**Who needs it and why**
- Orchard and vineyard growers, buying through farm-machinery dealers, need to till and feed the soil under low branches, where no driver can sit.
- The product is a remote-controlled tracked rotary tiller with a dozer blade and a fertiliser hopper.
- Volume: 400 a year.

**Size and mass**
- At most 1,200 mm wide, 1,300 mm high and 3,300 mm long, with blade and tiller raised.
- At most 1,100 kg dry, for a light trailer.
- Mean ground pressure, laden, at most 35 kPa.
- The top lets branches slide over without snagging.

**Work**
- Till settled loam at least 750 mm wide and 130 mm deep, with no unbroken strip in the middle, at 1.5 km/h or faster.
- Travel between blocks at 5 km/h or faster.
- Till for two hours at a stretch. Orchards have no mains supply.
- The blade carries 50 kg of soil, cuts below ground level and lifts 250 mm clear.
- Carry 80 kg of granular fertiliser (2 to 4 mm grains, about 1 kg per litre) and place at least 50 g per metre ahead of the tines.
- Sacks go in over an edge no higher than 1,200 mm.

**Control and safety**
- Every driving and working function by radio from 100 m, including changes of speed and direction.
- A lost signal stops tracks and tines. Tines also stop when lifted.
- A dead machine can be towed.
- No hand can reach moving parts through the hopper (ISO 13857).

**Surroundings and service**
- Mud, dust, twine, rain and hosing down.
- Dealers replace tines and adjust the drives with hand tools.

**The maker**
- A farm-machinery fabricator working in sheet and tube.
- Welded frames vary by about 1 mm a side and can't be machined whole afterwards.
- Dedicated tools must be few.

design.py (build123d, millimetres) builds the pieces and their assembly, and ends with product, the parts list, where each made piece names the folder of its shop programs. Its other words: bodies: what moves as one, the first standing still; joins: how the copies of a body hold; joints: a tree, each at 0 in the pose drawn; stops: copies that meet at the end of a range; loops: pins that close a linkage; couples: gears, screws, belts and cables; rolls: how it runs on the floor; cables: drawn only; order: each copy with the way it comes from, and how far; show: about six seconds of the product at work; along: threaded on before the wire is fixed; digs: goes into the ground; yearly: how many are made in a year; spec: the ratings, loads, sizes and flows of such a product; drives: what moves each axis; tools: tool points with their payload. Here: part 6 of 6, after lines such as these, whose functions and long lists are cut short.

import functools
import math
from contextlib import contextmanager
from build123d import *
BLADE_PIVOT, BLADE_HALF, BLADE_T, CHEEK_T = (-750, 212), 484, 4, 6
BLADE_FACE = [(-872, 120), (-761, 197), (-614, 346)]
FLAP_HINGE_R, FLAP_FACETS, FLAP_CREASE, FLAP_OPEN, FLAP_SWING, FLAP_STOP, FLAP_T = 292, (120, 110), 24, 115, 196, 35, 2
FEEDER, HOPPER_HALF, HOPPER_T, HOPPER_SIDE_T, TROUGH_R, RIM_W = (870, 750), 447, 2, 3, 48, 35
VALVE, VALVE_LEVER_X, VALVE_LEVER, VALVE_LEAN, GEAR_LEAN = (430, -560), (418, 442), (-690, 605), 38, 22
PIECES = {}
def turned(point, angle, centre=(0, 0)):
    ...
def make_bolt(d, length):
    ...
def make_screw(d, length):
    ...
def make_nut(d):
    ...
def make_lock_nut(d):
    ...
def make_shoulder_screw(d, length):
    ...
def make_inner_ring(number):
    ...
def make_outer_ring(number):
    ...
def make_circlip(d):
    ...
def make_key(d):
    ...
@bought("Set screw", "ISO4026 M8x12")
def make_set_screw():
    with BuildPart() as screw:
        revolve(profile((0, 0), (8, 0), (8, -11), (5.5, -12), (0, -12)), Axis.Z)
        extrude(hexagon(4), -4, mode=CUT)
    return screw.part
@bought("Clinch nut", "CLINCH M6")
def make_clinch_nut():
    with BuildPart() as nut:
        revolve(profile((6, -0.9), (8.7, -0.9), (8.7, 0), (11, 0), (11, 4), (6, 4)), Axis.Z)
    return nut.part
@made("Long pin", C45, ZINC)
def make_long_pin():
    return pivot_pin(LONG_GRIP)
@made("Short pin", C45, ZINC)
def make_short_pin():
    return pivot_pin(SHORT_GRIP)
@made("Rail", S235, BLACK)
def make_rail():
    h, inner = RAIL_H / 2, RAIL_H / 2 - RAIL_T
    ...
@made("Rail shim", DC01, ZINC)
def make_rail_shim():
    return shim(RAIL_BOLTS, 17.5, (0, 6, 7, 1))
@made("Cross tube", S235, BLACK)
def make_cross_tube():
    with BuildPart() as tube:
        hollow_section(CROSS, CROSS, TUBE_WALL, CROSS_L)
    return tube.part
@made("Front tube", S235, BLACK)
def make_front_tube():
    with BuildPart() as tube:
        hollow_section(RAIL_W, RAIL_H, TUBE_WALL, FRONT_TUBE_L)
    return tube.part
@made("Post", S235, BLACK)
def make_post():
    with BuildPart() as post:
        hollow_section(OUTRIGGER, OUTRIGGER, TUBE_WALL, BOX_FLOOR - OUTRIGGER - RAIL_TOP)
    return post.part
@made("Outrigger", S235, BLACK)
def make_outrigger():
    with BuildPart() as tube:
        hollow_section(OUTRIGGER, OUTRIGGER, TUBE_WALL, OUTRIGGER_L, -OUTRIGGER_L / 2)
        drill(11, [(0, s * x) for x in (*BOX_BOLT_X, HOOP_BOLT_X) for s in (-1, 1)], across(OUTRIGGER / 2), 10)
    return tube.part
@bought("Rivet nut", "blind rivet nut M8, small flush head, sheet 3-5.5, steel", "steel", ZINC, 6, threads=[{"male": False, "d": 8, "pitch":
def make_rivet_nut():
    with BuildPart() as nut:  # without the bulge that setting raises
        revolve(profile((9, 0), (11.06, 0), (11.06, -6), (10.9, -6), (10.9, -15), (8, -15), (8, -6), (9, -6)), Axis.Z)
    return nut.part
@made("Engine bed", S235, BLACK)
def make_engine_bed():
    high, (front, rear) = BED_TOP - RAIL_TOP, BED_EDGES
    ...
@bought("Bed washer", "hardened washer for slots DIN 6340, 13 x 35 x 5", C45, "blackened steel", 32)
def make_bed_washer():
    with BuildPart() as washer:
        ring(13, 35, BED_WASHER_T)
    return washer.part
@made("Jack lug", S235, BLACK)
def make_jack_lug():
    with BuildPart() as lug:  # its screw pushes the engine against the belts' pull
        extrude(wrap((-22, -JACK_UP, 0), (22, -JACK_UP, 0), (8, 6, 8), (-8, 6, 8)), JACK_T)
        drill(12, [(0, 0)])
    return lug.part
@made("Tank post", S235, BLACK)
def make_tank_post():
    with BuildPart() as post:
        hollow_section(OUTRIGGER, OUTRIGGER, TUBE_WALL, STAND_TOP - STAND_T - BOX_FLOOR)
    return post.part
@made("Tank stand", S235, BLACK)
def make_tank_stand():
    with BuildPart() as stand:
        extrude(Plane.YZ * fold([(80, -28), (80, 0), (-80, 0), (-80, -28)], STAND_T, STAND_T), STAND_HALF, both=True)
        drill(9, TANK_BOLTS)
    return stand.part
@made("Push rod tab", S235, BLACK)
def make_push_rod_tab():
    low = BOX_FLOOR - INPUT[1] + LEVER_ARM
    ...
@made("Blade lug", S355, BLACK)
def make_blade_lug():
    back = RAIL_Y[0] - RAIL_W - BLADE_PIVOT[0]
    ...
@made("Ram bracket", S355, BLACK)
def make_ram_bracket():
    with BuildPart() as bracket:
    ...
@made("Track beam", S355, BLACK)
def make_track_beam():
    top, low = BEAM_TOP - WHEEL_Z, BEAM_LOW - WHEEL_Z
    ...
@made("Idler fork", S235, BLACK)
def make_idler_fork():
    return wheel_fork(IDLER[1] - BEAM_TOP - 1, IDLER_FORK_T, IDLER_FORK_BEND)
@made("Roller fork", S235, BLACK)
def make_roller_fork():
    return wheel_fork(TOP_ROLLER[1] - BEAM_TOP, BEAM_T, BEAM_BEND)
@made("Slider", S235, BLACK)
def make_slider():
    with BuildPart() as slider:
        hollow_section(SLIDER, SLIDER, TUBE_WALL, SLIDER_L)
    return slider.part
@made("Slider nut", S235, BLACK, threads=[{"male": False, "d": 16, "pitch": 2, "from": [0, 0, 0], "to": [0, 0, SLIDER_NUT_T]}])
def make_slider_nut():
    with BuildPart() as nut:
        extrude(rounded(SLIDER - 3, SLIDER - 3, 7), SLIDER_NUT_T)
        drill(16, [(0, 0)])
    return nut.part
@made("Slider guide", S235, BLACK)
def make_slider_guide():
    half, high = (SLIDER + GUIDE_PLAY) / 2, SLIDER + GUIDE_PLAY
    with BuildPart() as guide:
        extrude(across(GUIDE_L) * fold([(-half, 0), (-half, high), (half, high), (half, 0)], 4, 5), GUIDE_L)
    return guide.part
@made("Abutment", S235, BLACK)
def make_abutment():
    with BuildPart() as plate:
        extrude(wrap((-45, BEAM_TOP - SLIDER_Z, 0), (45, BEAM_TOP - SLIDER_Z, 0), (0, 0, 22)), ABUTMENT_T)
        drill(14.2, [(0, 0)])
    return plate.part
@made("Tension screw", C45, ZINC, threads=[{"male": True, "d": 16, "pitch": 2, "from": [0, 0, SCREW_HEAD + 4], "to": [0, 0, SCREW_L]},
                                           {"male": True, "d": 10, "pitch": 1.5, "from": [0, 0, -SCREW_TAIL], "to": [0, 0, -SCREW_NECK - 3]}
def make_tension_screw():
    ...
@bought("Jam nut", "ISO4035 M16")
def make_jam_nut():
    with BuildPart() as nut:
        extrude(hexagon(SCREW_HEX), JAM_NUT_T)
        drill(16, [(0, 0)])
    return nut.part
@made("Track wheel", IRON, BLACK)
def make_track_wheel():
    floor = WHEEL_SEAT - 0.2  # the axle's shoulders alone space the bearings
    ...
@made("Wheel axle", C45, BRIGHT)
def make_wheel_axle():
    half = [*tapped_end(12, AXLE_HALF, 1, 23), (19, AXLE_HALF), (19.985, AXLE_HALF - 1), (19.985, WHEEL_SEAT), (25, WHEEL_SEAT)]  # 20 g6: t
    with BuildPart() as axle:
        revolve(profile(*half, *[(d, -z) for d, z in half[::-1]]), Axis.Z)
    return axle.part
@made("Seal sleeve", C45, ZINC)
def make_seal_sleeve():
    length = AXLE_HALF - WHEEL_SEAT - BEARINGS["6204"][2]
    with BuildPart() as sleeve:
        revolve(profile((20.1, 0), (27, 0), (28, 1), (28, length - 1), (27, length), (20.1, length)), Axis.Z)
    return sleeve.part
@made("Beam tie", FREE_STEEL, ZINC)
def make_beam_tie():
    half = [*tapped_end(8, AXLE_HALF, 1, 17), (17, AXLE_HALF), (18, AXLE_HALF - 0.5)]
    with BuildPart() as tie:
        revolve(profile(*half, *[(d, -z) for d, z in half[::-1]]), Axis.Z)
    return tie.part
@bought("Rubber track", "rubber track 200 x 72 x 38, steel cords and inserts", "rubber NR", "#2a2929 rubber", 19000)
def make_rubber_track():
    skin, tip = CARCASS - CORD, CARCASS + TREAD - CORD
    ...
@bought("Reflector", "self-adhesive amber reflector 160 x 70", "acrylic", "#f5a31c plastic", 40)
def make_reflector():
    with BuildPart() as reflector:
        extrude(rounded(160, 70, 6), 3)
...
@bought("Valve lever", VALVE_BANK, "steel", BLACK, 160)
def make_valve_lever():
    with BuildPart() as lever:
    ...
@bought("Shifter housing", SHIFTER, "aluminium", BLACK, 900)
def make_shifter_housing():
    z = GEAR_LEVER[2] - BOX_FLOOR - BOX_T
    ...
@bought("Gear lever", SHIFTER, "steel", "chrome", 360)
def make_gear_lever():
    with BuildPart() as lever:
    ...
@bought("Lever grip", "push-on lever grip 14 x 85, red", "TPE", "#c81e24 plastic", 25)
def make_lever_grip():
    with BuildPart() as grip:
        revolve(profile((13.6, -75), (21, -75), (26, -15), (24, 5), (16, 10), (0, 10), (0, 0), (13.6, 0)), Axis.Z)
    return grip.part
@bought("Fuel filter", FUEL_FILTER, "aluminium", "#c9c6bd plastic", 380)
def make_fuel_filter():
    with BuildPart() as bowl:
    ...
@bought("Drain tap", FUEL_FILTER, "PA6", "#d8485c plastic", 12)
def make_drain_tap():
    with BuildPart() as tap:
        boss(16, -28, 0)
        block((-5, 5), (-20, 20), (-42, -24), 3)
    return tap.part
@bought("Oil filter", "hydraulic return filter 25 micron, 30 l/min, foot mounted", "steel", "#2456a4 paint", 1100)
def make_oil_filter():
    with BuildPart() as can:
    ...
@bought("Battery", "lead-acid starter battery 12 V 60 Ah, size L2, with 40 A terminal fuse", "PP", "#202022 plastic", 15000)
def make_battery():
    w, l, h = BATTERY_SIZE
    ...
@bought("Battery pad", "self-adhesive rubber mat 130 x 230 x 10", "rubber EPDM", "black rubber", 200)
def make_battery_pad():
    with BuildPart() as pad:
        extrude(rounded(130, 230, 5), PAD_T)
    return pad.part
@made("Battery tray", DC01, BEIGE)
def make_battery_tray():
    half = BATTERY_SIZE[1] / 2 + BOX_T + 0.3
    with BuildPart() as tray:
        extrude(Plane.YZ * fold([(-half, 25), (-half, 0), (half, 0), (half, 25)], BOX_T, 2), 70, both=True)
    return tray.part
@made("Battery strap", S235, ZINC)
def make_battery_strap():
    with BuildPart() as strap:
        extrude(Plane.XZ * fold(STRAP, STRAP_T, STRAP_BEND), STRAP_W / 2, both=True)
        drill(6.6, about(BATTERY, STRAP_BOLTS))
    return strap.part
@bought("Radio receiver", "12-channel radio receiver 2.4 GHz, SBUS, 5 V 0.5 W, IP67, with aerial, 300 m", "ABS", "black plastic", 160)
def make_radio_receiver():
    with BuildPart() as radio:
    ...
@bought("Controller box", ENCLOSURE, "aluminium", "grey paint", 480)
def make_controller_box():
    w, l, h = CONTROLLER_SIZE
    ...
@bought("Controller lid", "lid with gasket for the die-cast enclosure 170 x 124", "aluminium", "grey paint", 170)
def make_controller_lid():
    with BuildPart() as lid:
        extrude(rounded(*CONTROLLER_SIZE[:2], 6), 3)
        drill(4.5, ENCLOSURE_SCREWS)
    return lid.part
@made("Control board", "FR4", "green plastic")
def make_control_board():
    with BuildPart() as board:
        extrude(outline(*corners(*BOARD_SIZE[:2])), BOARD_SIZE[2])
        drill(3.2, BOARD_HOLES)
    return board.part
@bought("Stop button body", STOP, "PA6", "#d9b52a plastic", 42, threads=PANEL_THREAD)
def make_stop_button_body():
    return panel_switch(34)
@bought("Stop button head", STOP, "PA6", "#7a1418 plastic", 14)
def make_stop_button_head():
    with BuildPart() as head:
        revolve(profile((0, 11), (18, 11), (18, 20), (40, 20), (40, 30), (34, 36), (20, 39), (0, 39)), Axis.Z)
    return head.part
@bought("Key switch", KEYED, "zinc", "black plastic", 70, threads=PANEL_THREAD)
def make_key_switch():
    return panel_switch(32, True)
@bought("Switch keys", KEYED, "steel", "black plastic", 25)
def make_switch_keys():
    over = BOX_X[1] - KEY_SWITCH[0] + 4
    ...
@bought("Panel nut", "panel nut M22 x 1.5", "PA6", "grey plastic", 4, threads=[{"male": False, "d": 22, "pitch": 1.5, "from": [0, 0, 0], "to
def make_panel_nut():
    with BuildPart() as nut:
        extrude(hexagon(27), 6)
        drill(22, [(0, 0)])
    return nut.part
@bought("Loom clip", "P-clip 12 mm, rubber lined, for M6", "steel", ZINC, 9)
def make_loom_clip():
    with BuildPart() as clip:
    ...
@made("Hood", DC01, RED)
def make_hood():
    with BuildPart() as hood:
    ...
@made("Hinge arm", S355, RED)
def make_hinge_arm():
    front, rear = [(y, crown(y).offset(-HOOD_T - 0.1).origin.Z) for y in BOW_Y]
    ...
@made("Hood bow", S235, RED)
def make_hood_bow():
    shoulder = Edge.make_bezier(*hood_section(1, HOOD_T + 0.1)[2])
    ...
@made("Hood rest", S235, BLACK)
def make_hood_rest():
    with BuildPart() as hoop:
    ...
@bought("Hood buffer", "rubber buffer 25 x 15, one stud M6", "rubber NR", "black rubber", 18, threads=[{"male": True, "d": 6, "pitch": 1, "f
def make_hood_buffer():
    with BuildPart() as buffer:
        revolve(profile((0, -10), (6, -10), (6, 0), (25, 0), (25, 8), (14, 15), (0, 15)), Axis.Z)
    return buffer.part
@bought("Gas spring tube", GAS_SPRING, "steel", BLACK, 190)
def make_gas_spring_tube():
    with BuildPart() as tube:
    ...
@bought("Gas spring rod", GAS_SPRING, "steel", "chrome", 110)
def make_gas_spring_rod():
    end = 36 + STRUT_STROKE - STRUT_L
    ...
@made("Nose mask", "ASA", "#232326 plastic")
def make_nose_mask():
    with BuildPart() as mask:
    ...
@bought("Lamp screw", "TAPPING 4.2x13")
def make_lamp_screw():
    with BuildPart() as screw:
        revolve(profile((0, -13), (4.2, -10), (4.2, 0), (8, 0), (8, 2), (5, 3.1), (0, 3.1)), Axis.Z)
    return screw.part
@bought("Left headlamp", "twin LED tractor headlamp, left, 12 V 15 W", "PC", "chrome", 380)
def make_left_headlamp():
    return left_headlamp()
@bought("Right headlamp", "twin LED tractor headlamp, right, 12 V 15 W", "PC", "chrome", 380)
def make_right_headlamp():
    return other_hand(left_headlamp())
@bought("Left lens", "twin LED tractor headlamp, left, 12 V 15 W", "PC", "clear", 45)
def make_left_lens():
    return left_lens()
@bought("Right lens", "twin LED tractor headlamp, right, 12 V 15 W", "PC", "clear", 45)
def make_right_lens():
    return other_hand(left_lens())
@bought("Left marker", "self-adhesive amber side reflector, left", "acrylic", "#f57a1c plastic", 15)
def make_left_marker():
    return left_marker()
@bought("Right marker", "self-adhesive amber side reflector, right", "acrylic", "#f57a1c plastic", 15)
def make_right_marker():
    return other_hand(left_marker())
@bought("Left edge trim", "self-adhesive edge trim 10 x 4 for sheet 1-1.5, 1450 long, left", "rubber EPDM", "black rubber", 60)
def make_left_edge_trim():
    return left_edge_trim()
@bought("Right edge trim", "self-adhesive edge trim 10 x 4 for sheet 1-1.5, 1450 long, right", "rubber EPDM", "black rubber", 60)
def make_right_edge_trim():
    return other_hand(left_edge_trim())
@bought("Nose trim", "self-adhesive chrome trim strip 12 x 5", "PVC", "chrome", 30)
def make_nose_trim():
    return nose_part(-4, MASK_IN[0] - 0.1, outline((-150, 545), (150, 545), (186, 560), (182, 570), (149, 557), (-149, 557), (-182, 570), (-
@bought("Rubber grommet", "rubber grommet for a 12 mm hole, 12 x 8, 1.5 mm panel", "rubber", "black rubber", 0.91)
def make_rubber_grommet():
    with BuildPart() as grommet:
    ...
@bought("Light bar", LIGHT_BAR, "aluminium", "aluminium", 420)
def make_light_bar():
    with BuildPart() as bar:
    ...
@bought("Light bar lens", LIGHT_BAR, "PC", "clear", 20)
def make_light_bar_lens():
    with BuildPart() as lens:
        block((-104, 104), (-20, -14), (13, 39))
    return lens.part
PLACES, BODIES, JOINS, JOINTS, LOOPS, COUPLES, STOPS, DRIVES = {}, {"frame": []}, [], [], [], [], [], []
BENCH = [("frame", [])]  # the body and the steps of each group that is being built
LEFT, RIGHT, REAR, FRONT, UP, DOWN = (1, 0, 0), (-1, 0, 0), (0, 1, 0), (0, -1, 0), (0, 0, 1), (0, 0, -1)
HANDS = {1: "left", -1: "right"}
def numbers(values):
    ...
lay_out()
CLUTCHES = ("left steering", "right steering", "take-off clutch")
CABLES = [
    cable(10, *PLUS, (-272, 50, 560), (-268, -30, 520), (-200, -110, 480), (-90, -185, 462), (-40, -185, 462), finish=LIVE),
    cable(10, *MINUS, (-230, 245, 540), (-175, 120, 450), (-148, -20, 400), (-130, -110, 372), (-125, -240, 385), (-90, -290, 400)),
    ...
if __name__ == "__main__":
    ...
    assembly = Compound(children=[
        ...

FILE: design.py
        *[place * make_lock_nut(8) for place in PLACES["Lock nut M8"]],  # Lock nut M8
        *[place * make_lock_nut(6) for place in PLACES["Lock nut M6"]],  # Lock nut M6
        *[place * make_circlip(25) for place in PLACES["Circlip 25"]],  # Circlip 25
        *[place * make_bolt(6, 8) for place in PLACES["Bolt M6x8, thread lock"]],  # Bolt M6x8, thread lock
        *[place * make_shoulder_screw(6, 20) for place in PLACES["Shoulder screw 6x20, thread lock"]],  # Shoulder screw 6x20, thread lock
        *[place * make_bolt(12, 50) for place in PLACES["Bolt M12x50"]],  # Bolt M12x50
        *[place * make_lock_nut(12) for place in PLACES["Lock nut M12"]],  # Lock nut M12
        *[place * make_bolt(12, 90) for place in PLACES["Bolt M12x90"]],  # Bolt M12x90
        *[place * make_nut(12) for place in PLACES["Nut M12"]],  # Nut M12
        *[place * make_bolt(6, 35) for place in PLACES["Bolt M6x35"]],  # Bolt M6x35
        *[place * make_bolt(8, 12) for place in PLACES["Bolt M8x12, thread lock"]],  # Bolt M8x12, thread lock
        *[place * make_bolt(6, 16) for place in PLACES["Bolt M6x16, thread lock"]],  # Bolt M6x16, thread lock
        *[place * make_key(14) for place in PLACES["Key 5x5x16"]],  # Key 5x5x16
        *[place * make_key(20) for place in PLACES["Key 6x6x20"]],  # Key 6x6x20
        *[place * make_screw(6, 12) for place in PLACES["Screw M6x12, thread lock"]],  # Screw M6x12, thread lock
        *[place * make_bolt(10, 30) for place in PLACES["Bolt M10x30"]],  # Bolt M10x30
        *[place * make_bolt(8, 18) for place in PLACES["Bolt M8x18, thread lock"]],  # Bolt M8x18, thread lock
        *[place * make_key(60) for place in PLACES["Key 18x11x70"]],  # Key 18x11x70
        *[place * make_inner_ring("6310") for place in PLACES["Bearing 6310 inner ring"]],  # Bearing 6310 inner ring
        *[place * make_outer_ring("6310") for place in PLACES["Bearing 6310 outer ring"]],  # Bearing 6310 outer ring
        *[place * make_bolt(10, 90) for place in PLACES["Bolt M10x90"]],  # Bolt M10x90
        *[place * make_nut(10) for place in PLACES["Nut M10"]],  # Nut M10
        *[place * make_bolt(6, 90) for place in PLACES["Bolt M6x90"]],  # Bolt M6x90
        *[place * make_bolt(10, 25) for place in PLACES["Bolt M10x25, thread lock"]],  # Bolt M10x25, thread lock
        *[place * make_bolt(10, 40) for place in PLACES["Bolt M10x40"]],  # Bolt M10x40
        *[place * make_bolt(16, 90) for place in PLACES["Bolt M16x90"]],  # Bolt M16x90
        *[place * make_lock_nut(16) for place in PLACES["Lock nut M16"]],  # Lock nut M16
        *[place * make_shoulder_screw(10, 10) for place in PLACES["Shoulder screw 10x10, thread lock"]],  # Shoulder screw 10x10, thread lock
        *[place * make_bolt(10, 20) for place in PLACES["Bolt M10x20, thread lock"]],  # Bolt M10x20, thread lock
        *[place * make_bolt(8, 16) for place in PLACES["Bolt M8x16, thread lock"]],  # Bolt M8x16, thread lock
        *[place * make_bolt(6, 10) for place in PLACES["Bolt M6x10, thread lock"]],  # Bolt M6x10, thread lock
        *[place * make_screw(6, 12) for place in PLACES["Screw M6x12"]],  # Screw M6x12
        *[place * make_bolt(8, 25) for place in PLACES["Bolt M8x25"]],  # Bolt M8x25
        *[place * make_bolt(6, 16) for place in PLACES["Bolt M6x16"]],  # Bolt M6x16
        *[place * make_bolt(6, 12) for place in PLACES["Bolt M6x12, thread lock"]],  # Bolt M6x12, thread lock
        *[place * make_screw(6, 16) for place in PLACES["Screw M6x16"]],  # Screw M6x16
        *[place * make_screw(3, 8) for place in PLACES["Screw M3x8, thread lock"]],  # Screw M3x8, thread lock
        *[place * make_screw(4, 12) for place in PLACES["Screw M4x12, thread lock"]],  # Screw M4x12, thread lock
    ])

product = {
    "name": "Remote-controlled tracked rotary tiller",
    "yearly": 400,
    "pieces": PIECES, "bodies": BODIES, "joins": JOINS, "joints": JOINTS, "loops": LOOPS, "couples": COUPLES, "stops": STOPS, "drives": DRIVES,
    "order": BENCH[0][1],
    "tools": [{"on": "Hopper shell-1", "at": [0, FEEDER[0], FEEDER[1] + 170], "payload_kg": 80},
              {"on": "Blade-1", "at": numbers((0, *turned(BLADE_FACE[1], 0, BLADE_PIVOT))), "payload_kg": 50}],
    "digs": [name for body in ("blade lift", "tiller lift", "rotor") for name in BODIES[body] if name.startswith(("Cutting edge", "Blade", "Left tine", "Right tine", "Centre share", "Share shank", "Chain case"))],
    "cables": CABLES,
    "rolls": {"along": list(FRONT), "wheels": [[f"{hand} road wheel 1", BODIES[f"{hand} road wheel 1"][0]] for hand in HANDS.values()], "driven_by": "left road wheel 1"},
    "show": [{"light": True, "seconds": 0.3},
             {"move": {"throttle": 25, "blade lift": 20, "tiller lift": -47, "trailing flap": 84, **dict.fromkeys(CLUTCHES, PISTON_STROKE)}, "seconds": 1.7},
             {"move": {"crank": 18000, "feeder": 360}, "seconds": 3, "steady": True},
             {"move": {"clutch release": 22, "throttle": 0, "blade lift": 0, "tiller lift": 0, "trailing flap": FLAP_SWING, **dict.fromkeys(CLUTCHES, 0)}, "seconds": 1.5},
             {"move": {"gear shift": -2 * GEAR_LEAN}, "seconds": 1.5}],
    "spec": {"volts": 12, "grams": 880000},
}
